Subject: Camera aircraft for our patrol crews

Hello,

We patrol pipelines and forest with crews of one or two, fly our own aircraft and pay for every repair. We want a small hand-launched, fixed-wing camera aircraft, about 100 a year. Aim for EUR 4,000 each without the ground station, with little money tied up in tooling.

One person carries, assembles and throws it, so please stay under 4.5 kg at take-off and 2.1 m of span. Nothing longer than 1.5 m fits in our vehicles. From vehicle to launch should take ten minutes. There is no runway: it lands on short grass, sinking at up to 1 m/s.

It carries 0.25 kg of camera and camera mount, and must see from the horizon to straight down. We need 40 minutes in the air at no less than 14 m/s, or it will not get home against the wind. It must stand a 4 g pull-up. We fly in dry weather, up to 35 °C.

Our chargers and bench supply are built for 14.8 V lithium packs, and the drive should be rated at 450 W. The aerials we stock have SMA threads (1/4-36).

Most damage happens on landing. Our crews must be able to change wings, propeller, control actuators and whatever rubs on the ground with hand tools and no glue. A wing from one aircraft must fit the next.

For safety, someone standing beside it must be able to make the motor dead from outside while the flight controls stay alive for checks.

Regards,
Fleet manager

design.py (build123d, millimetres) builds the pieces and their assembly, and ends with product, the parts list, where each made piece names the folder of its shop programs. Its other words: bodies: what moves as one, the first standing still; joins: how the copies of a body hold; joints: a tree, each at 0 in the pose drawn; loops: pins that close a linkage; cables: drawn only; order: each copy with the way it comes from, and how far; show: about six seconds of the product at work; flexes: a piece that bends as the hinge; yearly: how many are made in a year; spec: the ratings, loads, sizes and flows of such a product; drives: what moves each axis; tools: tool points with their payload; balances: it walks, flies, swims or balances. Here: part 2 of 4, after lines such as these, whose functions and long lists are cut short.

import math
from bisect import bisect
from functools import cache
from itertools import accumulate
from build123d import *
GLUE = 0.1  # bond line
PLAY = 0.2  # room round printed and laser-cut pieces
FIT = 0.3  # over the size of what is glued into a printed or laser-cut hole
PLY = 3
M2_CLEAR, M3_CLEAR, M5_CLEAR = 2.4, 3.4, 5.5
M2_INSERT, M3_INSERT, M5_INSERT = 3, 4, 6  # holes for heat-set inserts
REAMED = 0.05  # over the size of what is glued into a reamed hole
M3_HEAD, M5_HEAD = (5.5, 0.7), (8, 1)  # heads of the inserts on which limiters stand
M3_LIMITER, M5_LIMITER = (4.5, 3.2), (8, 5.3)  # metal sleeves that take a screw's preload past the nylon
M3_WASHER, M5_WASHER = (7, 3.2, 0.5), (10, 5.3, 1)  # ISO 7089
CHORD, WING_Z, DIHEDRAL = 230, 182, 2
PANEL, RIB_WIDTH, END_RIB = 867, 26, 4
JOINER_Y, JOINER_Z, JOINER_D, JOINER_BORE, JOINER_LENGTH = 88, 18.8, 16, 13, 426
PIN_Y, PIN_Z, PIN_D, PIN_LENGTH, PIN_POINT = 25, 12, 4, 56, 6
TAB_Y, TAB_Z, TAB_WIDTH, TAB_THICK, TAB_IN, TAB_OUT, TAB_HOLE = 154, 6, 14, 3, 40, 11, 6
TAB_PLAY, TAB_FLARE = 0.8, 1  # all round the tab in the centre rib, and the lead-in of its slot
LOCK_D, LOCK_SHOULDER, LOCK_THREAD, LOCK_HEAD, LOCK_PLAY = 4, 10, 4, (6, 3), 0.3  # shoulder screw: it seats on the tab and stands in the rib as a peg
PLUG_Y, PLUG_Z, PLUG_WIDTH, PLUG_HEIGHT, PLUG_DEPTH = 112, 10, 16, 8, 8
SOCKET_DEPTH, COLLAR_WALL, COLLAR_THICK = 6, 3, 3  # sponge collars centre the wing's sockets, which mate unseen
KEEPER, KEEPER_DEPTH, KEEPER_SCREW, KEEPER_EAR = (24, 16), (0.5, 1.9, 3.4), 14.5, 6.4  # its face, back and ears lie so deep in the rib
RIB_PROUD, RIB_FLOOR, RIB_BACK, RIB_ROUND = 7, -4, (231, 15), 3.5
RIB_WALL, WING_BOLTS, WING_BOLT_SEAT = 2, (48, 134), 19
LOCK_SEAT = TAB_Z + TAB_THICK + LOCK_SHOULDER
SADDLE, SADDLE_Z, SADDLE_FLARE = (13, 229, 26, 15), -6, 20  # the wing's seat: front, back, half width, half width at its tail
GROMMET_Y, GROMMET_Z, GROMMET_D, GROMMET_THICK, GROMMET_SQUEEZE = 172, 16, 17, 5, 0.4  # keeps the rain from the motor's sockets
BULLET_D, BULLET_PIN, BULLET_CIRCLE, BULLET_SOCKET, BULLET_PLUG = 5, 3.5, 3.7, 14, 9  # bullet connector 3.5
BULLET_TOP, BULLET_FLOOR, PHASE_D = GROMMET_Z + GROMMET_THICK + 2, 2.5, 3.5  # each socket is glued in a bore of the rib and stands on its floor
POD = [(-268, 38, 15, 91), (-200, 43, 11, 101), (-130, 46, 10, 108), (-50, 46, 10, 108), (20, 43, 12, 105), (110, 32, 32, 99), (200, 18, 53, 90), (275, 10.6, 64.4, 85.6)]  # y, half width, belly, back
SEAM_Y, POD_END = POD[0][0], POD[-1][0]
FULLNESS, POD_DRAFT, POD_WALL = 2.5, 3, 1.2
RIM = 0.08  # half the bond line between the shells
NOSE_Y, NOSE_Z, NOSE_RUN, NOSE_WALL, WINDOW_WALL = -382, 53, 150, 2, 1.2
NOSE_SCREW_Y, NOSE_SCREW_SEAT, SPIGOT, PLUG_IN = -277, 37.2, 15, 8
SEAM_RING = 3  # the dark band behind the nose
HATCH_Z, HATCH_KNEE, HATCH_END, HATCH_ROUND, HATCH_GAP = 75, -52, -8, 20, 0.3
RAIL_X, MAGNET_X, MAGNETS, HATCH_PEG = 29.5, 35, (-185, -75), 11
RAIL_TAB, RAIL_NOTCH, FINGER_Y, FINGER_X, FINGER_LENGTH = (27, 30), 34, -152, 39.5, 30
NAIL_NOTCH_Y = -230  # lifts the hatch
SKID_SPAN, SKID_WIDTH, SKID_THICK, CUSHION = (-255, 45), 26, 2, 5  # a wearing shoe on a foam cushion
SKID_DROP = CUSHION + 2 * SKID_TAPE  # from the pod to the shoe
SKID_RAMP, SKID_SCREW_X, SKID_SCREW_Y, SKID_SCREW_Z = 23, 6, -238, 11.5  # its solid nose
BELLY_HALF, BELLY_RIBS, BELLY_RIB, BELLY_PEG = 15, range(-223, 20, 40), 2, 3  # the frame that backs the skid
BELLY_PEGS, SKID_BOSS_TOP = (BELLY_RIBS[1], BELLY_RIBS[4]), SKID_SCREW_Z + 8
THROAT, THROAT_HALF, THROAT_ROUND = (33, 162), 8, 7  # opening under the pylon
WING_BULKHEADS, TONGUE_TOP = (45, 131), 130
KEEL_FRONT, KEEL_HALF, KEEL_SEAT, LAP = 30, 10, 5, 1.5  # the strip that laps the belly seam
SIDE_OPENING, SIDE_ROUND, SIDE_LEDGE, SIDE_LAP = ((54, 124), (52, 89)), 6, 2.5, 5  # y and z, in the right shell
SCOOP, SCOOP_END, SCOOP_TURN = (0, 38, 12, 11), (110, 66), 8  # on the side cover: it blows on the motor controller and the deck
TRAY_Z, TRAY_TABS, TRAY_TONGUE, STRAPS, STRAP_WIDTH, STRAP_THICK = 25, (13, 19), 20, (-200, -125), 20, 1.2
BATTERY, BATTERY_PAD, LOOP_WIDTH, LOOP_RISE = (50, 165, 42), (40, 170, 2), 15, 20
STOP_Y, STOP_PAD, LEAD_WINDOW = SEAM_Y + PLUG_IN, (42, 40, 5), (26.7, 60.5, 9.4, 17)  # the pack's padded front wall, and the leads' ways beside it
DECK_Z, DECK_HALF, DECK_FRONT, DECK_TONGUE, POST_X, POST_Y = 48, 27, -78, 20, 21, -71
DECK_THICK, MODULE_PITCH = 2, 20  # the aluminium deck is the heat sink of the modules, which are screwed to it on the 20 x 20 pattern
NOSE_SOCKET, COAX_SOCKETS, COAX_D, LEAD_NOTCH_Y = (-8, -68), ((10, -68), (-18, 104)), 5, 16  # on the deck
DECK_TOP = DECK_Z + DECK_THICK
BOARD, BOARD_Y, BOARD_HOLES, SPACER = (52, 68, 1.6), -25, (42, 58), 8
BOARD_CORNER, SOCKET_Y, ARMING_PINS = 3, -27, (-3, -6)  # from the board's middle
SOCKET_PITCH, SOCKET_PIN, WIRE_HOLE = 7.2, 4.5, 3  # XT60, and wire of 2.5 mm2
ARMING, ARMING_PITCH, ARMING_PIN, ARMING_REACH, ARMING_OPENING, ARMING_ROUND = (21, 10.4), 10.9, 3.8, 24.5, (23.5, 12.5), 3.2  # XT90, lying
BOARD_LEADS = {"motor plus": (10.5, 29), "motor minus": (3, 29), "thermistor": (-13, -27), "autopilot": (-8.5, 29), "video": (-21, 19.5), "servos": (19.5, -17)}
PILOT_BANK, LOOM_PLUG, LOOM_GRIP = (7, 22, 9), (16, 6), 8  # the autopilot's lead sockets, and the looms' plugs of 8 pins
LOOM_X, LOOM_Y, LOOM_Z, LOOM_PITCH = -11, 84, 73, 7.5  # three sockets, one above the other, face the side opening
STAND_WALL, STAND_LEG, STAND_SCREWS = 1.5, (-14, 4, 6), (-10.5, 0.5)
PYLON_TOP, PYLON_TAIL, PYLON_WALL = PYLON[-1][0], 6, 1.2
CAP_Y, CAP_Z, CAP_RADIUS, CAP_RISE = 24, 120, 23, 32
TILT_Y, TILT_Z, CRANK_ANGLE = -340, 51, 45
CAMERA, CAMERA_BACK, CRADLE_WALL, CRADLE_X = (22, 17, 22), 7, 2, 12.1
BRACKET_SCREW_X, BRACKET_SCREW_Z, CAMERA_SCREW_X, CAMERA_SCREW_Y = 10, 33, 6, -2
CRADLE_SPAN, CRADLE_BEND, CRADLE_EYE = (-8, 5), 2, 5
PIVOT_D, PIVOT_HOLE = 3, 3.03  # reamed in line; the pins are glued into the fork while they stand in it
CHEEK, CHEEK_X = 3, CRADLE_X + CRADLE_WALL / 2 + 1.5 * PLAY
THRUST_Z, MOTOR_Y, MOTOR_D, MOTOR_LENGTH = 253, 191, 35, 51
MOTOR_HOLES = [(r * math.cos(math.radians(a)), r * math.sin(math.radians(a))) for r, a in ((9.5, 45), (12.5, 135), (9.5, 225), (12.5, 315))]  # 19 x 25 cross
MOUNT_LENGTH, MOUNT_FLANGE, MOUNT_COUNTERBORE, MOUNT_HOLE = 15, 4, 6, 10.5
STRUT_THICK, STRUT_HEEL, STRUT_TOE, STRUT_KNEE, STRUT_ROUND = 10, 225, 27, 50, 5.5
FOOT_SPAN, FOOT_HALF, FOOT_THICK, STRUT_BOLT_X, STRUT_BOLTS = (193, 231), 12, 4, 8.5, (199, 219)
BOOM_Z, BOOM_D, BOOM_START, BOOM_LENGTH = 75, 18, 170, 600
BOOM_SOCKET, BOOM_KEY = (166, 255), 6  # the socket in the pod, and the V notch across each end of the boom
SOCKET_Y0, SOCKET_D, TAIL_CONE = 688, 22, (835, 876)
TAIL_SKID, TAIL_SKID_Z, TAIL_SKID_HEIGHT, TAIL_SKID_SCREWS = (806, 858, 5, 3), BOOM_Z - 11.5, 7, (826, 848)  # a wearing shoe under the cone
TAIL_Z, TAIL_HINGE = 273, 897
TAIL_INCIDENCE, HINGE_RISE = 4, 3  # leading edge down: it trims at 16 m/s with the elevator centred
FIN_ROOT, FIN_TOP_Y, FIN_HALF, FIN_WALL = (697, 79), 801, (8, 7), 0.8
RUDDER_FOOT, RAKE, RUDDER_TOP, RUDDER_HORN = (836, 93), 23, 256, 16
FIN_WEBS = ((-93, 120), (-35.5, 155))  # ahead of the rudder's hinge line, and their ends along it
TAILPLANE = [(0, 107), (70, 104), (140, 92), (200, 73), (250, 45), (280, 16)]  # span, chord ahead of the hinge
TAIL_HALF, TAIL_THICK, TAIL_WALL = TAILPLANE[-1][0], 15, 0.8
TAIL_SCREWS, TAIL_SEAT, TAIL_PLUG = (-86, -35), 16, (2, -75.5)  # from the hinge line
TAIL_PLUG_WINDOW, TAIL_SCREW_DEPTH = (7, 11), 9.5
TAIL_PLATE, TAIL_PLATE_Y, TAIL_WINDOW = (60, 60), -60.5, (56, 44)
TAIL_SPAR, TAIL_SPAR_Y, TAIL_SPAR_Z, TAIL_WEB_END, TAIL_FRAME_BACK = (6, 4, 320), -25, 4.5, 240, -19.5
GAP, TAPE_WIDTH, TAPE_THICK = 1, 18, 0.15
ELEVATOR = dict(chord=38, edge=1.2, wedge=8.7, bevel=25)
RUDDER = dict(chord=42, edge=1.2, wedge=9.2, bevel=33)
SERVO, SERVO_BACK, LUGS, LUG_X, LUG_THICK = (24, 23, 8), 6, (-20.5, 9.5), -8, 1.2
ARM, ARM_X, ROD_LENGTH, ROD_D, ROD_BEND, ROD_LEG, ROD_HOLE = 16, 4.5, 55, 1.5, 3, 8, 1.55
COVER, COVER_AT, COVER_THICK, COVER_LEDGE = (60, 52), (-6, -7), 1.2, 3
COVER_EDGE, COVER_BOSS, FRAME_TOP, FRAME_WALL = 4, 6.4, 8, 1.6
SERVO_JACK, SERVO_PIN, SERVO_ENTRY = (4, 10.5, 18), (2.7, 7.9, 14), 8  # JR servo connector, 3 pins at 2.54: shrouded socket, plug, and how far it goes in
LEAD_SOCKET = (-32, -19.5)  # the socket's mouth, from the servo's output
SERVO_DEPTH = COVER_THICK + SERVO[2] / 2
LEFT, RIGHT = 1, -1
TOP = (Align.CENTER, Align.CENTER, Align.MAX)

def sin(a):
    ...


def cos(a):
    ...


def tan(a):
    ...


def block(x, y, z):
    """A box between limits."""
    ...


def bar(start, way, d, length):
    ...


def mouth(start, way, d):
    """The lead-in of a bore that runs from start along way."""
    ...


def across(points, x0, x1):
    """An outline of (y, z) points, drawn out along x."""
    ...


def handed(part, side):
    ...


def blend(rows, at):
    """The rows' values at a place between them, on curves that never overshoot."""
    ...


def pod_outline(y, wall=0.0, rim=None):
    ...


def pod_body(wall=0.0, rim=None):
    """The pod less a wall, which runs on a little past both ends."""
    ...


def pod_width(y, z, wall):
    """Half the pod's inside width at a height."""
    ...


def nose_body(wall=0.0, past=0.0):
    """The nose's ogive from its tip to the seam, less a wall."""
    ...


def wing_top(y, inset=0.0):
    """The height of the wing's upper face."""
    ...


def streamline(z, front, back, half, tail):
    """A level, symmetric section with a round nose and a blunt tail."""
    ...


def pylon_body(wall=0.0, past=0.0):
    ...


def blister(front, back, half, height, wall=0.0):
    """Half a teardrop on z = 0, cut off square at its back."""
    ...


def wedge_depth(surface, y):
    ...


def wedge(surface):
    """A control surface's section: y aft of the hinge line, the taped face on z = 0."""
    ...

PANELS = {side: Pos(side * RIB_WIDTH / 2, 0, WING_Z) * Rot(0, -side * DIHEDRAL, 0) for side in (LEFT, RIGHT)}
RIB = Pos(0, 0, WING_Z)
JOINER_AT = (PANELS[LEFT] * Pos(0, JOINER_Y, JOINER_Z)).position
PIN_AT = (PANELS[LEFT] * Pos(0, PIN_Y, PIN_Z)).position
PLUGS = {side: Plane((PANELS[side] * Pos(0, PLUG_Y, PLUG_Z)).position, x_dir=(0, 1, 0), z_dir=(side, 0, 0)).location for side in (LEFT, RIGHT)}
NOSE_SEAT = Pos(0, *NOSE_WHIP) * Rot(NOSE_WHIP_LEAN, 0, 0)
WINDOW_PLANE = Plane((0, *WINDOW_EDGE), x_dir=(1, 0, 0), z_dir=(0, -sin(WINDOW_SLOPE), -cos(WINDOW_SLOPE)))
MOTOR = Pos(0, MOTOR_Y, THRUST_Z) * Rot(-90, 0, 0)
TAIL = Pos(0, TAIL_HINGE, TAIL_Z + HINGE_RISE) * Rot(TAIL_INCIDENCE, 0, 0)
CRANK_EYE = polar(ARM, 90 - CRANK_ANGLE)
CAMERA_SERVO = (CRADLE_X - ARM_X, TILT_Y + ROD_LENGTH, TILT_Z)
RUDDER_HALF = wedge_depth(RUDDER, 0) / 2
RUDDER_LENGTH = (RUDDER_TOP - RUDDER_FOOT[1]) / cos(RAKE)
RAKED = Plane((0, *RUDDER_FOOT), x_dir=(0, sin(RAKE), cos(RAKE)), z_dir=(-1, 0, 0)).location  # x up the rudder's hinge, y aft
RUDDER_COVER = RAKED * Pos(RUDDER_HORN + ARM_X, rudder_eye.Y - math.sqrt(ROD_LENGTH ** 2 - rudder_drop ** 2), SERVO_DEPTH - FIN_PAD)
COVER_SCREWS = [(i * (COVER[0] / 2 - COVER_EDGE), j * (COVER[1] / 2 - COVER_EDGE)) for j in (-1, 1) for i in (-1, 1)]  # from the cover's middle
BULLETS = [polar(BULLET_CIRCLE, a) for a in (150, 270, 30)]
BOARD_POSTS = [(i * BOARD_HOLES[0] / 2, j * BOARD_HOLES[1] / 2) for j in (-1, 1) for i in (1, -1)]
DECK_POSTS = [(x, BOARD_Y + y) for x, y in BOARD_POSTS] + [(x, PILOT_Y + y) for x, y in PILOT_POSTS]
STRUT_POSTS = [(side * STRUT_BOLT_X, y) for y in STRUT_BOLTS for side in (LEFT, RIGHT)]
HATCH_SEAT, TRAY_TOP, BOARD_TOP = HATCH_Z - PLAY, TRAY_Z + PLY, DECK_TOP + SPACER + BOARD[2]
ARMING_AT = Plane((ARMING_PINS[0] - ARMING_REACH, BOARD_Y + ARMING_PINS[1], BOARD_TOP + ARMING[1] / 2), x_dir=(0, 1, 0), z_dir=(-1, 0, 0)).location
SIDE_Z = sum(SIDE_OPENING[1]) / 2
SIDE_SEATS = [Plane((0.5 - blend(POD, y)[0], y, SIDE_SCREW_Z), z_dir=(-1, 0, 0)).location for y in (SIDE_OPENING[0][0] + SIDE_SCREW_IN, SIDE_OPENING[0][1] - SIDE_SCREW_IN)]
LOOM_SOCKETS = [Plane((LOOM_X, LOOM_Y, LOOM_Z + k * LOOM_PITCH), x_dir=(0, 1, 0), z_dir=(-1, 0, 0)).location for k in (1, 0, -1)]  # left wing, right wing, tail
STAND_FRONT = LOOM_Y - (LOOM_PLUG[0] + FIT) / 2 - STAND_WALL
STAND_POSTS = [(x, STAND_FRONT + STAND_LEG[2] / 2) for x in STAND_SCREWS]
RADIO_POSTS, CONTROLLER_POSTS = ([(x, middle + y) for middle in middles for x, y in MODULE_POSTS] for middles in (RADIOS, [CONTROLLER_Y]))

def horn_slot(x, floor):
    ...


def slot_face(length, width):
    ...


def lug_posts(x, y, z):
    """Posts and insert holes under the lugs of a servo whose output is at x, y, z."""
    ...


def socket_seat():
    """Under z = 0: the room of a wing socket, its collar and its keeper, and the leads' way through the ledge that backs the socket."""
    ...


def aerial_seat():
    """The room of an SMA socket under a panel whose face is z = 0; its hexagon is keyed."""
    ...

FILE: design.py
def rib_profile(inset=0.0):
    """The centre rib's side view: a round nose, then the wing's back raised by RIB_PROUD."""
    proud, nose = RIB_PROUD - inset, 12
    centre = Vector(nose - RIB_PROUD, RIB_FLOOR + nose)
    with BuildSketch(Plane.YZ) as profile:
        with BuildLine():
            front = CenterArc(centre, nose - inset, 270, -135)
            back = Spline(front @ 1, *[(y, wing_top(y) + proud) for y in (30, 76, 135, 180)], (RIB_BACK[0], RIB_BACK[1] - inset), tangents=(front % 1, (1, 0)))
            Polyline(back @ 1, (RIB_BACK[0], RIB_FLOOR + inset), front @ 0)
        make_face()
    return profile.sketch


def lock_seat():
    """In the left panel's frame: the flared slot of its lock tab, and the room of its lock screw, which holds only along the span."""
    width, high, floor = TAB_WIDTH + 2 * TAB_PLAY, TAB_THICK + 2 * TAB_PLAY, LOCK_SEAT - TAB_PLAY
    with BuildPart() as seat:
        for x, grow in ((0.5, TAB_FLARE + 0.5), (-TAB_FLARE - 0.5, 0), (-TAB_OUT - 0.7, 0)):
            with BuildSketch(Plane.YZ.offset(x)):
                with Locations((TAB_Y, TAB_Z + TAB_THICK / 2)):
                    Rectangle(width + 2 * grow, high + 2 * grow)
        loft(ruled=True)
        for z, d in ((TAB_Z - 2, LOCK_D), (floor, LOCK_HEAD[0])):
            with BuildSketch(Plane.XY.offset(z)):
                with Locations((-TAB_HOLE, TAB_Y)):
                    SlotOverall(d + 2 * TAB_PLAY, d + 2 * LOCK_PLAY, rotation=90)
            extrude(amount=30)
    return seat.part


def make_centre_rib():
    half, floor, root = RIB_WIDTH / 2, SADDLE_Z, {side: RIB.inverse() * PANELS[side] for side in (LEFT, RIGHT)}
    joiner, pin = (0, JOINER_Y, JOINER_AT.Z - WING_Z), (0, PIN_Y, PIN_AT.Z - WING_Z)
    plugs, inside = [RIB.inverse() * place for place in PLUGS.values()], half - RIB_WALL - 1.5
    locks = {side: handed(lock_seat(), side) for side in (LEFT, RIGHT)}
    with BuildPart() as room:
        extrude(rib_profile(RIB_WALL + 1), amount=inside, both=True)
        add(block((-inside, inside), (PIN_Y + 5, FOOT_SPAN[0]), (floor - 1, 2)))
        add([bar(Vector(at) - (half, 0, 0), (1, 0, 0), d, RIB_WIDTH) for at, d in ((joiner, JOINER_D + 4), (pin, PIN_D + 4))], mode=Mode.SUBTRACT)
        add([block((-half, half), (y - 7, y + 7), (floor - 2, 50)) for y in WING_BOLTS], mode=Mode.SUBTRACT)
        add([place * block((-KEEPER_SCREW - 4, KEEPER_SCREW + 4), (-9.4, 9.4), (-SOCKET_DEPTH - 1.7, 0)) for place in plugs], mode=Mode.SUBTRACT)
        add(block((-half, half), (TAB_Y - TAB_WIDTH / 2 - 2.5, TAB_Y + TAB_WIDTH / 2 + 2.5), (TAB_Z - 3.5, 50)), mode=Mode.SUBTRACT)
        add(block((-half, half), (TAB_Y, GROMMET_Y + GROMMET_D / 2 + 2), (BULLET_TOP - BULLET_SOCKET - BULLET_FLOOR, 50)), mode=Mode.SUBTRACT)
        add(block((-half, half), (FOOT_SPAN[0] - 2, CHORD + 5), (floor - 2, 50)), mode=Mode.SUBTRACT)
    with BuildPart() as rib:
        extrude(rib_profile(), amount=half - 0.5, both=True)
        fillet([e for e in rib.edges() if abs(e.center().X) > half - 1 and e.center().Y < RIB_BACK[0] - 1], RIB_ROUND)
        add(block((-FOOT_HALF, FOOT_HALF), (FOOT_SPAN[0], RIB_BACK[0]), (1, RIB_BACK[1])))
        add([root[side] * block((0, side * 10), (-20, 250), (-10, 50)) for side in (LEFT, RIGHT)], mode=Mode.SUBTRACT)
        add(block((-half, half), (FOOT_SPAN[0] - PLAY, CHORD + 5), (RIB_BACK[1], 50)), mode=Mode.SUBTRACT)
        add(Solid.extrude(Face(streamline(floor, *SADDLE)), (0, 0, -floor - FIT)))  # its foot runs out under both panels
        add(room.part, mode=Mode.SUBTRACT)
        for at, d in ((joiner, JOINER_D + REAMED), (pin, PIN_D + REAMED)):
            add(bar(Vector(at) - (half, 0, 0), (1, 0, 0), d, RIB_WIDTH), mode=Mode.SUBTRACT)
            add([mouth(Vector(at) + (side * (half - 0.8), 0, 0), (-side, 0, 0), d) for side in (LEFT, RIGHT)], mode=Mode.SUBTRACT)
        for y in WING_BOLTS:
            add([bar((0, y, floor - 1), (0, 0, 1), M5_LIMITER[0] + FIT, 50), bar((0, y, WING_BOLT_SEAT), (0, 0, 1), M5_WASHER[0] + 0.6, 25)], mode=Mode.SUBTRACT)
        add([place * socket_seat() for place in plugs], mode=Mode.SUBTRACT)
        add([root[side] * lock for side, lock in locks.items()], mode=Mode.SUBTRACT)
        add([bar((x, y, floor - 1), (0, 0, 1), M3_LIMITER[0] + FIT, 30) for x, y in STRUT_POSTS], mode=Mode.SUBTRACT)
        add(bar((0, GROMMET_Y, GROMMET_Z), (0, 0, 1), GROMMET_D - GROMMET_SQUEEZE, 20), mode=Mode.SUBTRACT)
        for at in BULLETS:
            top = (at.X, GROMMET_Y + at.Y, BULLET_TOP)
            add([bar(top, (0, 0, -1), BULLET_D + FIT, BULLET_SOCKET), bar(top, (0, 0, -1), PHASE_D + PLAY, BULLET_SOCKET + BULLET_FLOOR + 1)], mode=Mode.SUBTRACT)
    return rib.part


def make_motor_grommet():
    with BuildPart() as grommet:
        with BuildSketch():
            Circle(GROMMET_D / 2)
            with Locations(*BULLETS):
                Circle((BULLET_D - GROMMET_SQUEEZE) / 2, mode=Mode.SUBTRACT)
        extrude(amount=GROMMET_THICK)
    return grommet.part


# ================================================================ pod
def hatch_outline(gap=0.0):
    front = SEAM_Y + (gap or -10)
    return [(front, HATCH_Z + gap), (HATCH_KNEE - gap / 2, HATCH_Z + gap), (HATCH_END - gap, HATCH_Z + HATCH_END - HATCH_KNEE + gap / 2), (front, 125)]


def shell_room():
    """The inside of the left shell, run on past its ends and its rim."""
    return pod_body(POD_WALL, -RIM)


@cache
def make_left_shell():
    with BuildPart() as shell:
        add(pod_body(rim=RIM))
        add(shell_room(), mode=Mode.SUBTRACT)
        with BuildSketch(Plane.YZ.offset(-1)) as hatch:
            Polygon(*hatch_outline(), align=None)
            fillet(hatch.vertices().group_by(Axis.Y)[0].sort_by(Axis.X)[-1], HATCH_ROUND)
        extrude(amount=60, dir=(1, 0, 0), mode=Mode.SUBTRACT)
        with BuildSketch(Plane.XY.offset(BOOM_Z + 10)):
            with Locations((0, sum(THROAT) / 2)):
                RectangleRounded(2 * THROAT_HALF, THROAT[1] - THROAT[0], THROAT_ROUND)
        extrude(amount=40, mode=Mode.SUBTRACT)
        add(bar((SKID_SCREW_X, SKID_SCREW_Y, 0), (0, 0, 1), M2_CLEAR, TRAY_Z), mode=Mode.SUBTRACT)
    return shell.part


def side_window(grow=0.0):
    """The side opening's outline, drawn out through the right shell."""
    (front, back), (low, high) = SIDE_OPENING
    with BuildPart() as window:
        with BuildSketch(Plane.YZ.offset(-12)):
            with Locations(((front + back) / 2, SIDE_Z)):
                RectangleRounded(back - front + 2 * grow, high - low + 2 * grow, SIDE_ROUND + grow)
        extrude(amount=-40)
    return window.part


def make_right_shell():
    with BuildPart() as shell:
        add(mirror(make_left_shell(), Plane.YZ, mode=Mode.PRIVATE))
        add(side_window(), mode=Mode.SUBTRACT)
        with BuildSketch(Plane(ARMING_AT)):
            RectangleRounded(*ARMING_OPENING, ARMING_ROUND)
        extrude(amount=30, mode=Mode.SUBTRACT)
    return shell.part


def make_side_frame():
    """Glued inside the side opening: it doubles the rim and carries the cover."""
    with BuildPart() as room:
        add([pod_body(POD_WALL + GLUE + LAP), side_window(-SIDE_LEDGE)])
        add([seat * bar((0, 0, 5), (0, 0, -1), 10, 11.5) for seat in SIDE_SEATS], mode=Mode.SUBTRACT)
    with BuildPart() as frame:
        add(side_window(SIDE_LAP))
        add(pod_body(POD_WALL + GLUE), mode=Mode.INTERSECT)
        add(room.part, mode=Mode.SUBTRACT)
        for seat in SIDE_SEATS:
            add([seat * bar((0, 0, -2), (0, 0, 1), 6.6, 5), seat * bar((0, 0, 0), (0, 0, -1), M2_INSERT, 8)], mode=Mode.SUBTRACT)
    return frame.part


def make_side_cover():
    y, z = SCOOP_END
    scoop = Plane((1 - blend(POD, y)[0], y, z), x_dir=(0, 0, -1), z_dir=(-cos(SCOOP_TURN), sin(SCOOP_TURN), 0))
    with BuildPart() as cover:
        add(side_window(-HATCH_GAP))
        add(pod_body(), mode=Mode.INTERSECT)
        add(scoop * blister(*SCOOP))
        add(pod_body(POD_WALL), mode=Mode.SUBTRACT)
        add(scoop * blister(*SCOOP, POD_WALL), mode=Mode.SUBTRACT)
        for seat in SIDE_SEATS:
            add(seat * bar((0, 0, 0), (0, 0, -1), 6, 2))
            add([seat * bar((0, 0, 0), (0, 0, 1), 4.6, 3), seat * bar((0, 0, 1), (0, 0, -1), M2_CLEAR, 4)], mode=Mode.SUBTRACT)
    return cover.part


def make_hatch():
    seat = HATCH_Z - PLAY
    with BuildPart() as pads:
        add([block((side * (RAIL_X + 1), side * 50), (y - 6, y + HATCH_PEG + 4), (seat, seat + 5)) for side in (LEFT, RIGHT) for y in MAGNETS])
        add(pod_body(POD_WALL + 0.6), mode=Mode.INTERSECT)
    with BuildPart() as hatch:
        add(pod_body())
        with BuildSketch(Plane.YZ) as outline:
            Polygon(*hatch_outline(HATCH_GAP), align=None)
            fillet(outline.vertices().group_by(Axis.Y)[0].sort_by(Axis.X)[-1], HATCH_ROUND)
        extrude(amount=60, both=True, mode=Mode.INTERSECT)
        add(pod_body(POD_WALL), mode=Mode.SUBTRACT)
        add(pads.part)
        with BuildSketch(Plane.YZ):
            with Locations((NAIL_NOTCH_Y, HATCH_Z)):
                SlotOverall(18, 5)
        extrude(amount=60, both=True, mode=Mode.SUBTRACT)
        for side in (LEFT, RIGHT):
            for y in MAGNETS:
                with BuildPart(mode=Mode.PRIVATE) as web:
                    add(block((side * (RAIL_X + 1), side * 50), (y - 5.5, y + HATCH_PEG + 3.5), (seat + 1, seat + 4.5)))
                    add(pod_body(POD_WALL / 2), mode=Mode.INTERSECT)
                add(web.part)
                add(bar((side * MAGNET_X, y, seat - 1), (0, 0, 1), 6 + FIT, 4), mode=Mode.SUBTRACT)
                add(Solid.make_cone(1.5, 1.1, 4, Plane((side * MAGNET_X, y + HATCH_PEG, seat + 0.5), z_dir=(0, 0, -1))))
    return hatch.part


def pod_side(span, heights, step=10):
    """Points along the pod's inner wall that clear it at both heights."""
    return [(min(pod_width(y, z, POD_WALL + GLUE) for z in heights), y) for y in (span[0] + (span[1] - span[0]) * k / step for k in range(step + 1))]


def make_hatch_rail():
    """Its tabs lie in the nose frame and the front bulkhead."""
    front, back = SEAM_Y + PLUG_IN + FIT, WING_BULKHEADS[0]
    with BuildPart() as rail:
        with BuildSketch():
            with BuildLine():
                wall = Spline(*pod_side((front, back + PLY), (HATCH_Z - PLY, HATCH_Z), 14))
                Polyline(wall @ 1, (RAIL_NOTCH + GLUE, back + PLY), (RAIL_NOTCH + GLUE, back), (RAIL_X, back), (RAIL_X, front + 30), (RAIL_TAB[0], front + 10),
                         (RAIL_TAB[0], SEAM_Y + 0.5), (RAIL_TAB[1], SEAM_Y + 0.5), (RAIL_TAB[1], front), wall @ 0)
            make_face()
            with Locations((RAIL_X, FINGER_Y)):  # a fingertip's way to the battery
                RectangleRounded(2 * (FINGER_X - RAIL_X), FINGER_LENGTH, 8, mode=Mode.SUBTRACT)
            with Locations(*[(MAGNET_X, y) for y in MAGNETS]):
                Circle((6 + FIT) / 2, mode=Mode.SUBTRACT)
            with Locations(*[(MAGNET_X, y + HATCH_PEG) for y in MAGNETS]):
                Circle(1.5 + PLAY, mode=Mode.SUBTRACT)
        extrude(amount=PLY, dir=(0, 0, 1))
    return rail.part


def make_battery_tray():
    """Its tabs lie in the nose frame and the front bulkhead."""
    front, back = SEAM_Y + PLUG_IN + FIT, WING_BULKHEADS[0]
    wall = pod_side((front, back), (TRAY_Z, TRAY_Z + PLY), 14)
    with BuildPart() as tray:
        with BuildSketch():
            with BuildLine():
                left = Spline(*wall)
                right = Spline(*[(-x, y) for x, y in wall])
                Line(left @ 0, right @ 0)
                Line(left @ 1, right @ 1)
            make_face()
            with Locations(*[(side * sum(TRAY_TABS) / 2, SEAM_Y + 0.5) for side in (LEFT, RIGHT)]):
                Rectangle(TRAY_TABS[1] - TRAY_TABS[0], PLUG_IN + 1, align=(Align.CENTER, Align.MIN))
            with Locations((0, back)):
                Rectangle(TRAY_TONGUE, 2 * PLY)
            with Locations((0, (POST_Y + back) / 2)):
                RectangleRounded(40, back - POST_Y - 26, 12, mode=Mode.SUBTRACT)
            with Locations(*[(side * (BATTERY[0] / 2 + 1), y) for side in (LEFT, RIGHT) for y in STRAPS]):
                SlotOverall(STRAP_WIDTH + 4, 3, rotation=90, mode=Mode.SUBTRACT)
            with Locations(*[(0, y) for y in (sum(STRAPS) / 2, STRAPS[1] + 32, STRAPS[0] - 32)]):
                Circle(12, mode=Mode.SUBTRACT)
            with Locations((POST_X, POST_Y), (-POST_X, POST_Y)):
                Circle(M3_CLEAR / 2, mode=Mode.SUBTRACT)
            with Locations(*[(0, y) for y in BELLY_PEGS]):
                Circle((BELLY_PEG + FIT) / 2, mode=Mode.SUBTRACT)
        extrude(amount=PLY, dir=(0, 0, 1))
    return tray.part


def make_deck():
    back = WING_BULKHEADS[1]
    side = [(DECK_HALF, DECK_FRONT), (DECK_HALF, 85), (19, back - PLAY), (DECK_TONGUE / 2, back - PLAY), (DECK_TONGUE / 2, back + PLY), (DECK_TONGUE / 2 - 1, back + PLY + 1)]
    with BuildPart() as deck:
        with BuildSketch() as outline:
            Polygon(*side, *[(-x, y) for x, y in side[::-1]], align=None)
            fillet(outline.vertices().group_by(Axis.Y)[0], 4)
            with Locations(*DECK_POSTS, (POST_X, POST_Y), (-POST_X, POST_Y)):
                Circle(M3_CLEAR / 2, mode=Mode.SUBTRACT)
            with Locations(*RADIO_POSTS, *CONTROLLER_POSTS, *STAND_POSTS):
                Circle(M2_CLEAR / 2, mode=Mode.SUBTRACT)
            with Locations(*COAX_SOCKETS):
                Circle((COAX_D + FIT) / 2, mode=Mode.SUBTRACT)
            with Locations(NOSE_SOCKET):
                Rectangle(LOOM_PLUG[0] + PLAY, LOOM_PLUG[1] + PLAY, mode=Mode.SUBTRACT)
            with Locations((-DECK_HALF, LEAD_NOTCH_Y)):
                RectangleRounded(12, 18, 3, mode=Mode.SUBTRACT)
        extrude(amount=DECK_THICK)
    return deck.part


def make_socket_stand():
    """It holds the sockets of wing and tail toward the side opening, above the motor controller."""
    x0, x1, deep = STAND_LEG
    reach, pocket = LOOM_PITCH + LOOM_PLUG[1] / 2 + STAND_WALL, [size + FIT for size in LOOM_PLUG]
    with BuildPart() as stand:
        add(block((LOOM_X, LOOM_X + SOCKET_DEPTH + STAND_WALL), (STAND_FRONT, 2 * LOOM_Y - STAND_FRONT), (LOOM_Z - reach, LOOM_Z + reach)))
        add(block((x0, x1), (STAND_FRONT, STAND_FRONT + deep), (DECK_TOP, LOOM_Z - reach + 1)))
        add(block((LOOM_X + SOCKET_DEPTH, LOOM_X + SOCKET_DEPTH + 4), (STAND_FRONT, STAND_FRONT + 3), (DECK_TOP, LOOM_Z + reach)))  # a rib stiffens its back
        with Locations(*LOOM_SOCKETS):
            Box(*pocket, SOCKET_DEPTH, align=TOP, mode=Mode.SUBTRACT)
            Box(LOOM_PLUG[0] - 4, LOOM_PLUG[1] - 2, SOCKET_DEPTH + STAND_WALL, align=TOP, mode=Mode.SUBTRACT)
        add([bar((x, y, DECK_TOP), (0, 0, 1), M2_INSERT, 4.5) for x, y in STAND_POSTS], mode=Mode.SUBTRACT)
    return stand.part


def bulkhead_face(y):
    """The room behind a bulkhead whose front is at y, drawn flat: x across, y up."""
    return Face(Plane.XZ.offset(-y - PLY).to_local_coords(pod_outline(y + PLY, POD_WALL + PLAY)))


def keel_seat(y):
    """The height at which a bulkhead stands in the keel."""
    return round(blend(POD, y + PLY)[1] + KEEL_SEAT)


def wing_bulkhead(y, opening, radius, slots):
    """opening: width, bottom and top of each window; slots: middle, bottom, width and height of each seat for the deck, the tray or a rail."""
    with BuildPart() as bulkhead:
        with BuildSketch():
            add(bulkhead_face(y))
            with Locations((0, TONGUE_TOP)):
                RectangleRounded(2 * (THROAT_HALF - PLAY), 45, 2, align=(Align.CENTER, Align.MAX))
            for (width, z0, z1), r in zip(opening, radius):
                with Locations((0, z0)):
                    RectangleRounded(width, z1 - z0, r, align=(Align.CENTER, Align.MIN), mode=Mode.SUBTRACT)
            for x, z, width, height in (*slots, (0, 0, 2 * KEEL_HALF + FIT, keel_seat(y))):
                with Locations((x, z)):
                    Rectangle(width, height, align=(Align.CENTER, Align.MIN), mode=Mode.SUBTRACT)
        extrude(amount=PLY, dir=(0, 0, 1))
    return bulkhead.part


def make_front_bulkhead():
    rails = [(side * (RAIL_NOTCH + 5), HATCH_SEAT - PLY - GLUE, 10, PLY + PLAY) for side in (LEFT, RIGHT)]
    return wing_bulkhead(WING_BULKHEADS[0], [(2 * DECK_HALF + 2, DECK_Z, 89), (40, 29, 65)], (13, 8), [(0, DECK_Z, 2 * DECK_HALF + 2, 14), (0, TRAY_Z, TRAY_TONGUE + PLAY, 6), *rails])


def make_rear_bulkhead():
    return wing_bulkhead(WING_BULKHEADS[1], [(36, 56, 89)], (10,), [(0, DECK_Z, DECK_TONGUE + 2 * PLAY, DECK_THICK + FIT)])


def boom_key(y, way):
    """A V across the boom's end at y, its point toward way. Pushed home on it, the boom can neither turn nor go deeper."""
    with BuildPart() as key:
        with BuildSketch(Plane.XY.offset(BOOM_Z)):
            Polygon((-BOOM_KEY / 2, y), (BOOM_KEY / 2, y), (0.5, y + way * BOOM_KEY), (-0.5, y + way * BOOM_KEY), align=None)
        extrude(amount=BOOM_D / 2 + 1, both=True)
    return key.part


def boom_bore(mouth_y, floor_y):
    """The room of the boom from a socket's mouth to its keyed floor, and the leads' way on through it."""
    way = Vector(0, floor_y - mouth_y, 0).normalized()
    with BuildPart() as bore:
        add(bar((0, mouth_y, BOOM_Z), way, BOOM_D + FIT, abs(floor_y - mouth_y)))
        add(boom_key(floor_y, -way.Y), mode=Mode.SUBTRACT)
        add(bar((0, mouth_y, BOOM_Z), way, BOOM_D - 6, abs(floor_y - mouth_y) + 8))
    return bore.part


def make_boom_socket():
    """It lines the pod's tail and laps both seams there; its keel laps the belly seam and stands the bulkheads in their places."""
    front, back = BOOM_SOCKET
    with BuildPart() as room:
        add(block((-30, 30), (KEEL_FRONT - 1, front), (0, 110)))
        add(block((-30, 30), (front - 1, front + 50), (0, BOOM_Z + 6)))
        add(pod_body(POD_WALL + GLUE + LAP), mode=Mode.INTERSECT)
        add([bar((0, front, BOOM_Z), (0, 1, 0), BOOM_D + 3.5, 60), block((-1, 1), (front, back), (0, BOOM_Z))], mode=Mode.SUBTRACT)
        for y in WING_BULKHEADS:
            add(block((-30, 30), (y - 2, y + PLY + 2), (0, keel_seat(y) + 2.5)), mode=Mode.SUBTRACT)
    with BuildPart() as socket:
        add([block((-30, 30), (front, back), (0, 110)), block((-KEEL_HALF, KEEL_HALF), (KEEL_FRONT, front + 1), (0, 57))])
        add(pod_body(POD_WALL + GLUE), mode=Mode.INTERSECT)
        add(room.part, mode=Mode.SUBTRACT)
        add([block((-30, 30), (y - GLUE, y + PLY + GLUE), (keel_seat(y), 65)) for y in WING_BULKHEADS], mode=Mode.SUBTRACT)
        add(boom_bore(back, BOOM_START), mode=Mode.SUBTRACT)
    return socket.part


def make_belly_frame():
    """It laps the belly seam over the skid, and its ribs carry a landing to the tray and the shells' sides."""
    span, top = (SEAM_Y + PLUG_IN + FIT, KEEL_FRONT - PLAY), TRAY_Z - GLUE
    screws = [(side * SKID_SCREW_X, SKID_SCREW_Y, SKID_BOSS_TOP) for side in (LEFT, RIGHT)]
    with BuildPart() as room:
        add(pod_body(POD_WALL + GLUE + LAP))
        add([block((side * BELLY_HALF, side * 50), (SEAM_Y, KEEL_FRONT + 5), (0, TRAY_Z + 5)) for side in (LEFT, RIGHT)])
        add([block((-60, 60), (y - BELLY_RIB / 2, y + BELLY_RIB / 2), (-1, TRAY_Z + 1)) for y in BELLY_RIBS], mode=Mode.SUBTRACT)
        add(block((-BELLY_RIB / 2, BELLY_RIB / 2), (SEAM_Y, KEEL_FRONT + 5), (0, TRAY_Z - 3)), mode=Mode.SUBTRACT)  # the spine passes under the straps
        add([bar(at, (0, 0, -1), 6.4, SKID_BOSS_TOP) for at in screws] + [bar((0, y, 0), (0, 0, 1), BELLY_PEG + 2, TRAY_Z + 1) for y in BELLY_PEGS], mode=Mode.SUBTRACT)
    with BuildPart() as frame:
        add(block((-45, 45), span, (0, top)))
        add(pod_body(POD_WALL + GLUE), mode=Mode.INTERSECT)
        add(room.part, mode=Mode.SUBTRACT)
        add([Solid.make_cone(BELLY_PEG / 2, BELLY_PEG / 2 - FIT, PLY - 0.5, Plane((0, y, top))) for y in BELLY_PEGS])
        for at in screws:
            add([bar(at, (0, 0, -1), M2_INSERT, 3), bar(at, (0, 0, -1), M2_CLEAR, SKID_BOSS_TOP)], mode=Mode.SUBTRACT)
    return frame.part


def skid_plan():
    return Solid.extrude(Pos(0, sum(SKID_SPAN) / 2, -5) * Rot(0, 0, 90) * slot_face(SKID_SPAN[1] - SKID_SPAN[0], SKID_WIDTH), (0, 0, 40))


def make_skid():
    """A wearing shoe, screwed on by its solid, ramped nose. Behind that it rides on its cushion, and both are changed together."""
    front, knee = SKID_SPAN[0], SKID_SPAN[0] + SKID_RAMP
    toe, heel = blend(POD, front)[1] - 1.2, blend(POD, knee)[1] - SKID_DROP - SKID_THICK - 0.5
    with BuildPart() as skid:
        add(skid_plan())
        add(pod_body(-SKID_DROP - SKID_THICK), mode=Mode.INTERSECT)
        add(pod_body(-SKID_DROP) & block((-20, 20), (knee, POD_END), (-10, 50)), mode=Mode.SUBTRACT)
        add(pod_body(-GLUE), mode=Mode.SUBTRACT)
        add(across([(front - 1, toe), (knee, heel), (front - 1, heel)], -20, 20), mode=Mode.SUBTRACT)
        for side in (LEFT, RIGHT):
            seat = (side * SKID_SCREW_X, SKID_SCREW_Y, SKID_SCREW_Z)
            add([bar(seat, (0, 0, 1), M2_CLEAR, 5), bar(seat, (0, 0, -1), 4.4, 12)], mode=Mode.SUBTRACT)
    return skid.part


def pylon_flare(wall=0.0):
    """The pylon's head spreads to the wing's seat"""
    sections = ((PYLON_TOP - SADDLE_FLARE, 24, 207, 14, 4), (PYLON_TOP - 2, *SADDLE), (PYLON_TOP, *SADDLE))
    return Solid.make_loft([streamline(z, front + wall, back - wall, half - wall, tail - wall) for z, front, back, half, tail in sections], ruled=True)

def make_pylon():
    with BuildPart() as room:
        add([pylon_body(PYLON_WALL, 1), pylon_flare(2.2)])
        add(block((-30, 30), (0, 240), (PYLON_TOP - 2.5, PYLON_TOP + 5)), mode=Mode.SUBTRACT)
        add([block((-30, 30), (y + PLY + GLUE, y + PLY + GLUE + 1.6), (70, PYLON_TOP)) for y in WING_BULKHEADS], mode=Mode.SUBTRACT)
        add([block((-30, 30), (y - 6.5, y + 6.5), (PYLON_TOP - 16, PYLON_TOP)) for y in WING_BOLTS], mode=Mode.SUBTRACT)
        add(block((-30, 30), (FOOT_SPAN[0], 240), (PYLON_TOP - 10, PYLON_TOP)), mode=Mode.SUBTRACT)
        with BuildPart(mode=Mode.PRIVATE) as foot:  # the bonding flange on the pod's back
            add(pod_body(-1.6))
            add(block((-THROAT_HALF - 1, THROAT_HALF + 1), (THROAT[0] - 1, THROAT[1] + 1), (60, 120)), mode=Mode.SUBTRACT)
        add(foot.part, mode=Mode.SUBTRACT)
    with BuildPart() as pylon:
        add(pylon_body())
        split(bisect_by=Plane.XY.offset(PYLON_TOP - 1), keep=Keep.BOTTOM)
        add(pylon_flare())
        add(room.part, mode=Mode.SUBTRACT)
        add(pod_body(-GLUE), mode=Mode.SUBTRACT)
        for y in WING_BOLTS:
            add([bar((0, y, PYLON_TOP), (0, 0, -1), *size) for size in (M5_HEAD, (M5_INSERT, 8), (M5_CLEAR, 13))], mode=Mode.SUBTRACT)
        add([bar((x, y, PYLON_TOP), (0, 0, -1), *size) for x, y in STRUT_POSTS for size in (M3_HEAD, (M3_INSERT, 7))], mode=Mode.SUBTRACT)
        with BuildSketch(Plane.XY.offset(PYLON_TOP)):
            with Locations((0, PLUG_Y - 5)):
                RectangleRounded(18, 32, 4)
            with Locations((0, GROMMET_Y - 8)):
                RectangleRounded(15, 34, 4)
        extrude(amount=-3, mode=Mode.SUBTRACT)
        with BuildSketch(Plane.XZ.offset(-WING_BULKHEADS[1] - PLY)):  # the phase wires' way through the rear web
            with Locations((0, TONGUE_TOP + 13)):
                RectangleRounded(18, 22, 5)
        extrude(amount=-3, mode=Mode.SUBTRACT)
        with BuildSketch(Plane.XZ.offset(-195)):  # cooling air outlet
            with Locations((0, 133)):
                SlotOverall(44, 7, rotation=90)
        extrude(amount=-30, mode=Mode.SUBTRACT)
    return pylon.part


def ovoid(radius, rise):
    with BuildPart() as egg:
        with BuildSketch(Plane.XZ):
            Ellipse(radius, rise)
            split(bisect_by=Plane.YZ)
        revolve(axis=Axis.Z)
    return Pos(0, CAP_Y, CAP_Z) * Rot(0, 0, 90) * egg.part


def make_pylon_cap():
    with BuildPart() as cap:
        add(ovoid(CAP_RADIUS, CAP_RISE))
        add(ovoid(CAP_RADIUS - 1.5, CAP_RISE - 1.5), mode=Mode.SUBTRACT)
        add(pylon_body(-GLUE), mode=Mode.SUBTRACT)
        add(pod_body(-GLUE), mode=Mode.SUBTRACT)
    return cap.part


def beyond_window(z0, z1=80):
    return WINDOW_PLANE * block((-60, 60), (-130, 130), (z0, z1))


def make_nose():
    with BuildPart() as lip:
        add(nose_body(WINDOW_WALL + PLAY + GLUE, 2))
        add(beyond_window(-3, 2.5), mode=Mode.INTERSECT)
        add(nose_body(NOSE_WALL + 0.7, 3), mode=Mode.SUBTRACT)
    with BuildPart() as nose:
        add(nose_body())
        add(nose_body(NOSE_WALL, 1), mode=Mode.SUBTRACT)
        split(bisect_by=Plane.XZ.offset(SEAM_RING + PLAY - SEAM_Y))
        add(beyond_window(-GLUE), mode=Mode.SUBTRACT)
        add(lip.part)
        add(NOSE_SEAT * bar((0, 0, 0), (0, 0, -1), 15, 7))
        add([NOSE_SEAT * aerial_seat(), NOSE_SEAT * bar((0, 0, 0), (0, 0, 1), 15, 5)], mode=Mode.SUBTRACT)
        for side in (LEFT, RIGHT):
            seat = (side * NOSE_SCREW_SEAT, NOSE_SCREW_Y, NOSE_Z)
            add([bar(seat, (side, 0, 0), 6.5, 4), bar(seat, (-side, 0, 0), M3_CLEAR, 4)], mode=Mode.SUBTRACT)
        with BuildSketch():  # cooling air inlets
            with Locations((0, SEAM_Y - SPIGOT - 9)):
                with GridLocations(8, 0, 2, 1):
                    SlotOverall(14, 4, rotation=90)
        extrude(amount=27, mode=Mode.SUBTRACT)
    return nose.part


def make_window():
    with BuildPart() as window:
        add(WINDOW_PLANE.to_local_coords(nose_body()))
        add(WINDOW_PLANE.to_local_coords(nose_body(WINDOW_WALL, 1)), mode=Mode.SUBTRACT)
        split(bisect_by=Plane.XY)
    return window.part


def make_nose_frame():
    """Its back is the flat wall that stops the battery."""
    window_x, window_z, *window = LEAD_WINDOW
    with BuildPart() as room:
        add(nose_body(NOSE_WALL + PLAY + 2, 3))
        add([bar((side * (NOSE_SCREW_SEAT - 9), NOSE_SCREW_Y, NOSE_Z), (side, 0, 0), 9, 12) for side in (LEFT, RIGHT)], mode=Mode.SUBTRACT)
    with BuildPart() as frame:
        add(nose_body(NOSE_WALL + PLAY, 1))
        split(bisect_by=Plane.XZ.offset(SPIGOT - SEAM_Y), keep=Keep.BOTTOM)
        add(nose_body() & block((-50, 50), (SEAM_Y - SEAM_RING, SEAM_Y - PLAY), (0, 100)))  # the shoulder for both shells, less their bond line
        add(room.part, mode=Mode.SUBTRACT)
        add(Solid.extrude(Face(pod_outline(SEAM_Y, POD_WALL + PLAY)), (0, PLUG_IN, 0)))
        add(Solid.extrude(Face(pod_outline(SEAM_Y + 2.5, POD_WALL + 2.5)), (0, PLUG_IN, 0)), mode=Mode.SUBTRACT)
        add(block((-STOP_PAD[0] / 2, STOP_PAD[0] / 2), (SEAM_Y, STOP_Y), (TRAY_TOP + PLAY, HATCH_Z - 2)))
        with BuildSketch(Plane.XZ.offset(-SEAM_Y)):  # pockets in its front
            with Locations((0, window_z - 1)):
                with GridLocations(STOP_PAD[0] / 2 - 1, 0, 2, 1):
                    RectangleRounded(17, 21, 3)
        extrude(amount=3 - PLUG_IN, mode=Mode.SUBTRACT)
        with BuildSketch(Plane.XZ.offset(-SEAM_Y)):
            with Locations((window_x, window_z), (-window_x, window_z)):
                RectangleRounded(*window, 3)
            with Locations((0, TRAY_Z - 1), (0, HATCH_Z + 5)):  # cooling air passes under and over the pack
                SlotOverall(20, 6)
            with Locations(*[(side * sum(TRAY_TABS) / 2, TRAY_Z + PLY / 2) for side in (LEFT, RIGHT)]):
                Rectangle(TRAY_TABS[1] - TRAY_TABS[0] + PLAY, PLY + PLAY)
            with Locations(*[(side * sum(RAIL_TAB) / 2, HATCH_SEAT - PLY / 2) for side in (LEFT, RIGHT)]):
                Rectangle(RAIL_TAB[1] - RAIL_TAB[0] + PLAY, PLY + PLAY)
        extrude(amount=-PLUG_IN, mode=Mode.SUBTRACT)
        for side in (LEFT, RIGHT):
            add(bar((side * BRACKET_SCREW_X, SEAM_Y, BRACKET_SCREW_Z), (0, 1, 0), M3_INSERT, 5.5), mode=Mode.SUBTRACT)
            add(bar((side * (NOSE_SCREW_SEAT + 1), NOSE_SCREW_Y, NOSE_Z), (-side, 0, 0), M3_INSERT, 12), mode=Mode.SUBTRACT)
    return frame.part


def make_camera_bracket():
    posts, holes = lug_posts(*CAMERA_SERVO)
    floor = TILT_Z - SERVO[2] / 2
    with BuildPart() as bracket:
        add(block((-18, 18), (TILT_Y + 24, SEAM_Y), (floor - 2.5, floor)))
        add(block((-18, 18), (SEAM_Y - 2.5, SEAM_Y), (BRACKET_SCREW_Z - 5, floor)))
        for side in (LEFT, RIGHT):
            with BuildSketch(Plane.YZ.offset(side * CHEEK_X)):
                with BuildLine():
                    eye = CenterArc((TILT_Y, TILT_Z), 4.5, 90, 170)
                    Polyline(eye @ 1, (SEAM_Y - 1, BRACKET_SCREW_Z - 3), (SEAM_Y - 1, floor - 1), (TILT_Y + 32, floor - 1), (TILT_Y + 22, TILT_Z + 4.5), eye @ 0)
                make_face()
            extrude(amount=CHEEK, dir=(side, 0, 0))
        add(posts)
        add(holes, mode=Mode.SUBTRACT)
        add(bar((-20, TILT_Y, TILT_Z), (1, 0, 0), PIVOT_D + FIT, 40), mode=Mode.SUBTRACT)
        add([bar((side * BRACKET_SCREW_X, SEAM_Y, BRACKET_SCREW_Z), (0, -1, 0), M3_CLEAR, 3) for side in (LEFT, RIGHT)], mode=Mode.SUBTRACT)
    return bracket.part


def cradle_cheek(side):
    """A cheek above its bend: x aft and y up from the pivot. The left one carries the crank."""
    foot = CRADLE_BEND - CAMERA[2] / 2
    with BuildSketch() as cheek:
        Polygon((CRADLE_SPAN[0], foot), (CRADLE_SPAN[1], foot), (CRADLE_EYE, 0), (-CRADLE_EYE, 0), align=None)
        Circle(CRADLE_EYE)
        if side == LEFT:
            with Locations(CRANK_EYE / 2):
                SlotCenterToCenter(ARM, 6, rotation=90 - CRANK_ANGLE)
    return cheek.face()


def make_camera_cradle():
    inner, low = CRADLE_X - CRADLE_WALL / 2, -CAMERA[2] / 2
    with BuildPart() as cradle:
        with BuildSketch(Plane.XZ.offset(-CRADLE_SPAN[1])):
            RectangleRounded(2 * (inner + CRADLE_WALL), 2 * (CRADLE_WALL - low), CRADLE_BEND + CRADLE_WALL)
            RectangleRounded(2 * inner, -2 * low, CRADLE_BEND, mode=Mode.SUBTRACT)
        extrude(amount=CRADLE_SPAN[1] - CRADLE_SPAN[0])
        split(bisect_by=Plane.XY.offset(low + CRADLE_BEND), keep=Keep.BOTTOM)
        for side in (LEFT, RIGHT):
            with BuildSketch(Plane.YZ.offset(side * inner)):
                add(cradle_cheek(side))
                Circle(PIVOT_HOLE / 2, mode=Mode.SUBTRACT)
                with Locations(CRANK_EYE):
                    Circle(ROD_HOLE / 2, mode=Mode.SUBTRACT)
            extrude(amount=CRADLE_WALL, dir=(side, 0, 0))
        add([bar((side * CAMERA_SCREW_X, CAMERA_SCREW_Y, low), (0, 0, -1), M2_CLEAR, 3) for side in (LEFT, RIGHT)], mode=Mode.SUBTRACT)
    return cradle.part


def make_power_board():
    with BuildPart() as board:
        with BuildSketch():
            RectangleRounded(*BOARD[:2], BOARD_CORNER)
            with Locations(*BOARD_POSTS):
                Circle(1.6, mode=Mode.SUBTRACT)
            with Locations((0, SOCKET_Y)):
                with GridLocations(SOCKET_PITCH, 0, 2, 1):
                    Circle(SOCKET_PIN / 2, mode=Mode.SUBTRACT)
            with Locations(ARMING_PINS):
                with GridLocations(0, ARMING_PITCH, 1, 2):
                    Circle(ARMING_PIN / 2, mode=Mode.SUBTRACT)
            with Locations(BOARD_LEADS["motor plus"], BOARD_LEADS["motor minus"]):
                Circle(WIRE_HOLE / 2, mode=Mode.SUBTRACT)
        extrude(amount=BOARD[2])
    return board.part


# ================================================================ motor support
def mount_side():
    """The motor mount from the side: x aft, y up from the wing's underside."""
    front, top, seat = MOTOR_Y - MOUNT_LENGTH, THRUST_Z - WING_Z + MOTOR_D / 2 + 1, RIB_BACK[1]
    foot = seat + FOOT_THICK
    with BuildSketch() as side:
        Polygon((FOOT_SPAN[0], seat), (FOOT_SPAN[1], seat), (FOOT_SPAN[1], foot), (STRUT_HEEL, foot), (MOTOR_Y, STRUT_KNEE), (MOTOR_Y, top), (front, top),
                (front, STRUT_KNEE), (FOOT_SPAN[0], STRUT_TOE), align=None)
        fillet(side.vertices().filter_by(lambda v: FOOT_SPAN[1] > v.X > front and foot - 1 < v.Y < top), STRUT_ROUND)
    return side.face()


def mount_front():
    """The motor mount from ahead: x across, y up from the wing's underside."""
    axis, seat = THRUST_Z - WING_Z, RIB_BACK[1]
    with BuildSketch() as front:
        with Locations((0, axis)):
            Circle(MOTOR_D / 2)
        with Locations((0, seat)):
            Rectangle(STRUT_THICK, axis - seat, align=(Align.CENTER, Align.MIN))
        fillet(front.vertices().filter_by(lambda v: seat < v.Y < axis - 1), STRUT_ROUND)
    return front.face()


def make_motor_mount():
    """Motor seat, raked strut and foot in one piece."""
    motor, seat = RIB.inverse() * MOTOR, RIB_BACK[1]
    with BuildPart() as mount:
        with BuildSketch(Plane.XZ.offset(MOUNT_LENGTH - MOTOR_Y)):
            add(mount_front())
        extrude(amount=FOOT_SPAN[1] - MOTOR_Y + MOUNT_LENGTH, dir=(0, 1, 0))
        with BuildSketch(Plane.YZ):
            add(mount_side())
        extrude(amount=MOTOR_D, both=True, mode=Mode.INTERSECT)
        add(block((-FOOT_HALF, FOOT_HALF), FOOT_SPAN, (seat, seat + FOOT_THICK)))
        add([bar((x, y, seat), (0, 0, 1), M3_CLEAR, FOOT_THICK) for x, y in STRUT_POSTS], mode=Mode.SUBTRACT)
        add(motor * bar((0, 0, 0), (0, 0, -1), MOUNT_HOLE, MOUNT_LENGTH), mode=Mode.SUBTRACT)
        for x, y in MOTOR_HOLES:
            add([motor * bar((x, y, 0), (0, 0, -1), M3_CLEAR, MOUNT_LENGTH), motor * bar((x, y, -MOUNT_FLANGE), (0, 0, -1), MOUNT_COUNTERBORE, MOUNT_LENGTH)], mode=Mode.SUBTRACT)
    return mount.part


# ================================================================ tail
def fin_section(z, wall=0.0):
    share = (z - FIN_ROOT[1]) / (TAIL_Z - FIN_ROOT[1])
    front = FIN_ROOT[0] + (FIN_TOP_Y - FIN_ROOT[0]) * share + 3 * wall
    hinge = RUDDER_FOOT[0] + (z - RUDDER_FOOT[1]) * tan(RAKE)
    half = FIN_HALF[0] + (FIN_HALF[1] - FIN_HALF[0]) * share - wall
    flank = lambda ahead: (RUDDER_HALF + ahead * cos(RAKE) * tan(RUDDER["wedge"] / 2) - wall, hinge - ahead)
    knee, heel = flank(14), flank(GAP / 2 / cos(RAKE) + wall * 1.3)
    side = [(0, front)] + [(half * w, front + (knee[1] - front) * u) for u, w in ((0.025, 0.38), (0.1, 0.7), (0.24, 0.93), (0.42, 1))]
    side += [(knee[0] + (half - knee[0]) * 0.62, front + (knee[1] - front) * 0.74), knee]
    nose = Edge.make_spline([(x, y, z) for x, y in side[::-1] + [(-x, y) for x, y in side[1:]]])
    return Wire([nose, *Wire.make_polygon([(-knee[0], knee[1], z), (-heel[0], heel[1], z), (*heel, z), (*knee, z)], close=False).edges()])


def tail_cone(wall=0.0):
    r, end = SOCKET_D / 2 - wall, TAIL_CONE[1] - wall
    front = BOOM_START + BOOM_LENGTH + 2 if wall else SOCKET_Y0
    with BuildPart() as cone:
        with BuildSketch():
            with BuildLine():
                Polyline((0, end), (0, front), (r - (0 if wall else 1), front), (r, front + 14), (r, TAIL_CONE[0] - 20))
                Spline((r, TAIL_CONE[0] - 20), (r - 1.2, TAIL_CONE[0] + 10), (r - 6, end - 4), (0, end), tangents=((0, 1), (-1, 0)))
            make_face()
        revolve(axis=Axis.Y)
    return Pos(0, 0, BOOM_Z) * Rot(0, 90, 0) * cone.part


def lead_mouth(cover, side):
    """The mouth of a servo bay's socket, z toward the plug."""
    return cover * Plane((side * LEAD_SOCKET[0], LEAD_SOCKET[1], 0), x_dir=(0, 0, 1), z_dir=(side, 0, 0)).location


def jack_seat():
    """Under z = 0: the room of a servo socket, and its lead's way through the floor on which it stands."""
    thick, wide, long = SERVO_JACK
    with BuildPart() as seat:
        with Locations((0, 0, 1)):
            Box(thick + FIT, wide + FIT, long + 1, align=TOP)
        Box(thick + FIT, wide - 3, long + 2.5, align=TOP)
    return seat.part


def make_fin():
    cover = lambda grow, z0, z1, r=3: RUDDER_COVER * Solid.extrude(Pos(-COVER_AT[0], COVER_AT[1], z0) * rounded_face(COVER[0] + 2 * grow, COVER[1] + 2 * grow, r + max(grow, 0)), (0, 0, z1 - z0))
    relief = lambda drop: across([(TAIL_HINGE - 16 - drop, TAIL_Z + 8), (TAIL_HINGE + 6 - drop, RUDDER_TOP - drop), (1000, RUDDER_TOP - drop), (1000, TAIL_Z + 8)], -20, 20)
    above = lambda z: TAIL * block((-20, 20), (-150, 50), (z, 30))
    bosses = [(x - COVER_AT[0], y + COVER_AT[1], -SERVO[2] / 2) for x, y in COVER_SCREWS]
    plug, socket, jack = TAIL * Pos(TAIL_PLUG), lead_mouth(RUDDER_COVER, RIGHT), SERVO_JACK[1] / 2 + 1.6
    with BuildPart() as room:
        add(Solid.make_loft([fin_section(z, FIN_WALL) for z in (FIN_ROOT[1] + 1, TAIL_Z + HINGE_RISE)]))
        add([above(-4), relief(1.2), bar((0, SOCKET_Y0, BOOM_Z), (0, 1, 0), SOCKET_D - 1, BOOM_START + BOOM_LENGTH - SOCKET_Y0 + 3)], mode=Mode.SUBTRACT)
        add([TAIL * bar((0, y, 0), (0, 0, -1), 8, TAIL_SCREW_DEPTH + 2) for y in TAIL_SCREWS], mode=Mode.SUBTRACT)
        add([plug * block((-12, 10), (-jack - 1, jack), (-SERVO_JACK[2] - 1.5, 0)), socket * block((-10, 3.5), (-jack, jack), (-SERVO_JACK[2] - 1.5, -1))], mode=Mode.SUBTRACT)
        for y, top in FIN_WEBS:
            with BuildPart(mode=Mode.PRIVATE) as web:
                add(RAKED * block((-80, top), (y, y + 1.2), (-10, 10)))
                add([RAKED * bar((x, y - 1, 0), (0, 1, 0), 6, 3) for x in (-10, 70)], mode=Mode.SUBTRACT)  # lets the powder out
            add(web.part, mode=Mode.SUBTRACT)
        add(cover(1.5, -SERVO_DEPTH, -SERVO_JACK[0] / 2 - FIT), mode=Mode.SUBTRACT)
    with BuildPart() as fin:
        add(Solid.make_loft([fin_section(z) for z in (FIN_ROOT[1], TAIL_Z + HINGE_RISE + 1)]))
        add(above(0), mode=Mode.SUBTRACT)
        add([tail_cone(), cover(2, -SERVO_DEPTH, -SERVO_DEPTH + 5)])
        add(TAIL * Solid.make_loft([streamline(-drop, FIN_TOP_Y - TAIL_HINGE + front, -12, half, tail) for drop, front, half, tail in ((12, 0, 4, 2), (1.5, -4, 11, 5), (0, -4, 11, 5))], ruled=True))
        add(relief(0), mode=Mode.SUBTRACT)
        add([room.part, tail_cone(1)], mode=Mode.SUBTRACT)
        add(boom_bore(SOCKET_Y0, BOOM_START + BOOM_LENGTH), mode=Mode.SUBTRACT)
        add([cover(PLAY, -SERVO_DEPTH - 1, -SERVO[2] / 2), cover(-COVER_LEDGE, -SERVO_DEPTH, 2)], mode=Mode.SUBTRACT)
        add([RUDDER_COVER * bar(at, (0, 0, 1), COVER_BOSS, 4) for at in bosses])
        add([RUDDER_COVER * bar(at, (0, 0, 1), M2_INSERT, 4) for at in bosses], mode=Mode.SUBTRACT)
        add([TAIL * bar((0, y, 0), (0, 0, -1), *size) for y in TAIL_SCREWS for size in (M3_HEAD, (M3_INSERT, 6), (M3_CLEAR, TAIL_SCREW_DEPTH))], mode=Mode.SUBTRACT)
        add([place * jack_seat() for place in (plug, socket)], mode=Mode.SUBTRACT)
        add(Solid.extrude(Face(streamline(TAIL_SKID_Z, *TAIL_SKID)), (0, 0, 6.5)))
        add([bar((0, y, TAIL_SKID_Z), (0, 0, 1), M2_INSERT, 4.5) for y in TAIL_SKID_SCREWS], mode=Mode.SUBTRACT)
    return fin.part


def make_tail_skid():
    front, back, half, tail = TAIL_SKID
    with BuildPart() as skid:
        add(Solid.make_loft([streamline(TAIL_SKID_Z - TAIL_SKID_HEIGHT, front + 12, back, half - 1, tail - 0.5), streamline(TAIL_SKID_Z, *TAIL_SKID)], ruled=True))
        for y in TAIL_SKID_SCREWS:
            add([bar((0, y, TAIL_SKID_Z), (0, 0, -1), M2_CLEAR, 3), bar((0, y, TAIL_SKID_Z - 3), (0, 0, -1), 4.4, TAIL_SKID_HEIGHT)], mode=Mode.SUBTRACT)
    return skid.part


def rounded_face(length, width, radius):
    with BuildSketch() as face:
        RectangleRounded(length, width, radius)
    return face.face()


def make_rudder():
    with BuildPart() as rudder:
        with BuildSketch(Plane.YZ.offset(-30)):
            Polygon(*wedge(RUDDER), align=None)
        extrude(amount=RUDDER_LENGTH + 60, dir=(1, 0, 0))
        with BuildSketch():
            slant = 50 * tan(RAKE)
            Polygon((0, 0), (RUDDER_LENGTH, 0), (RUDDER_LENGTH + slant, 50), (slant, 50), align=None)
        extrude(amount=10, both=True, mode=Mode.INTERSECT)
        add(horn_slot(RUDDER_HORN, 1), mode=Mode.SUBTRACT)
    return rudder.part


def tail_section(x, wall=0.0):
    """The tailplane's section inside a wall: y = 0 on the hinge line, the flat underside on z = 0."""
    rows = [(-s, c) for s, c in TAILPLANE[:0:-1]] + TAILPLANE
    chord, heel = blend(rows, x)[0], wedge_depth(ELEVATOR, 0)
    thick = heel + (TAIL_THICK - heel) * (chord - TAILPLANE[-1][1]) / (TAILPLANE[0][1] - TAILPLANE[-1][1])
    chord, heel, thick = chord - 4 * wall, heel - 2 * wall, thick - 2 * wall
    at = lambda u, z: Vector(x, -GAP / 2 - wall - (chord - GAP / 2) * (1 - u), z + wall)
    nose = at(0, 0.3 * thick)
    chin = Edge.make_spline([at(0.14, 0), at(0.035, 0.08 * thick), nose], [(0, -0.13 * chord, 0), (0, 0, 0.3 * thick)], parameters=[0, 1, 2], scale=False)
    back = Edge.make_spline([nose, at(0.04, 0.62 * thick), at(0.16, 0.9 * thick), at(0.38, thick), at(0.7, heel + 0.64 * (thick - heel)), at(1, heel)],
                            [(0, 0, 0.33 * thick), (0, 0.3 * chord, 0.7 * (heel - thick))], parameters=list(range(6)), scale=False)
    return Wire([Edge.make_line(at(1, 0), at(0.14, 0)), chin, back, Edge.make_line(at(1, heel), at(1, 0))])


@cache
def tail_body(wall=0.0):
    return Solid.make_loft([tail_section(TAIL_HALF * k / 7, wall) for k in range(-7, 8)])


def tail_bay(grow, z0, z1):
    """The tail frame's outline, drawn out between two heights."""
    front = TAIL_PLATE_Y - TAIL_PLATE[1] / 2
    return Solid.extrude(Pos(0, (front + TAIL_FRAME_BACK) / 2, z0) * rounded_face(TAIL_PLATE[0] + 2 * grow, TAIL_FRAME_BACK - front + 2 * grow, 4 + grow), (0, 0, z1 - z0))
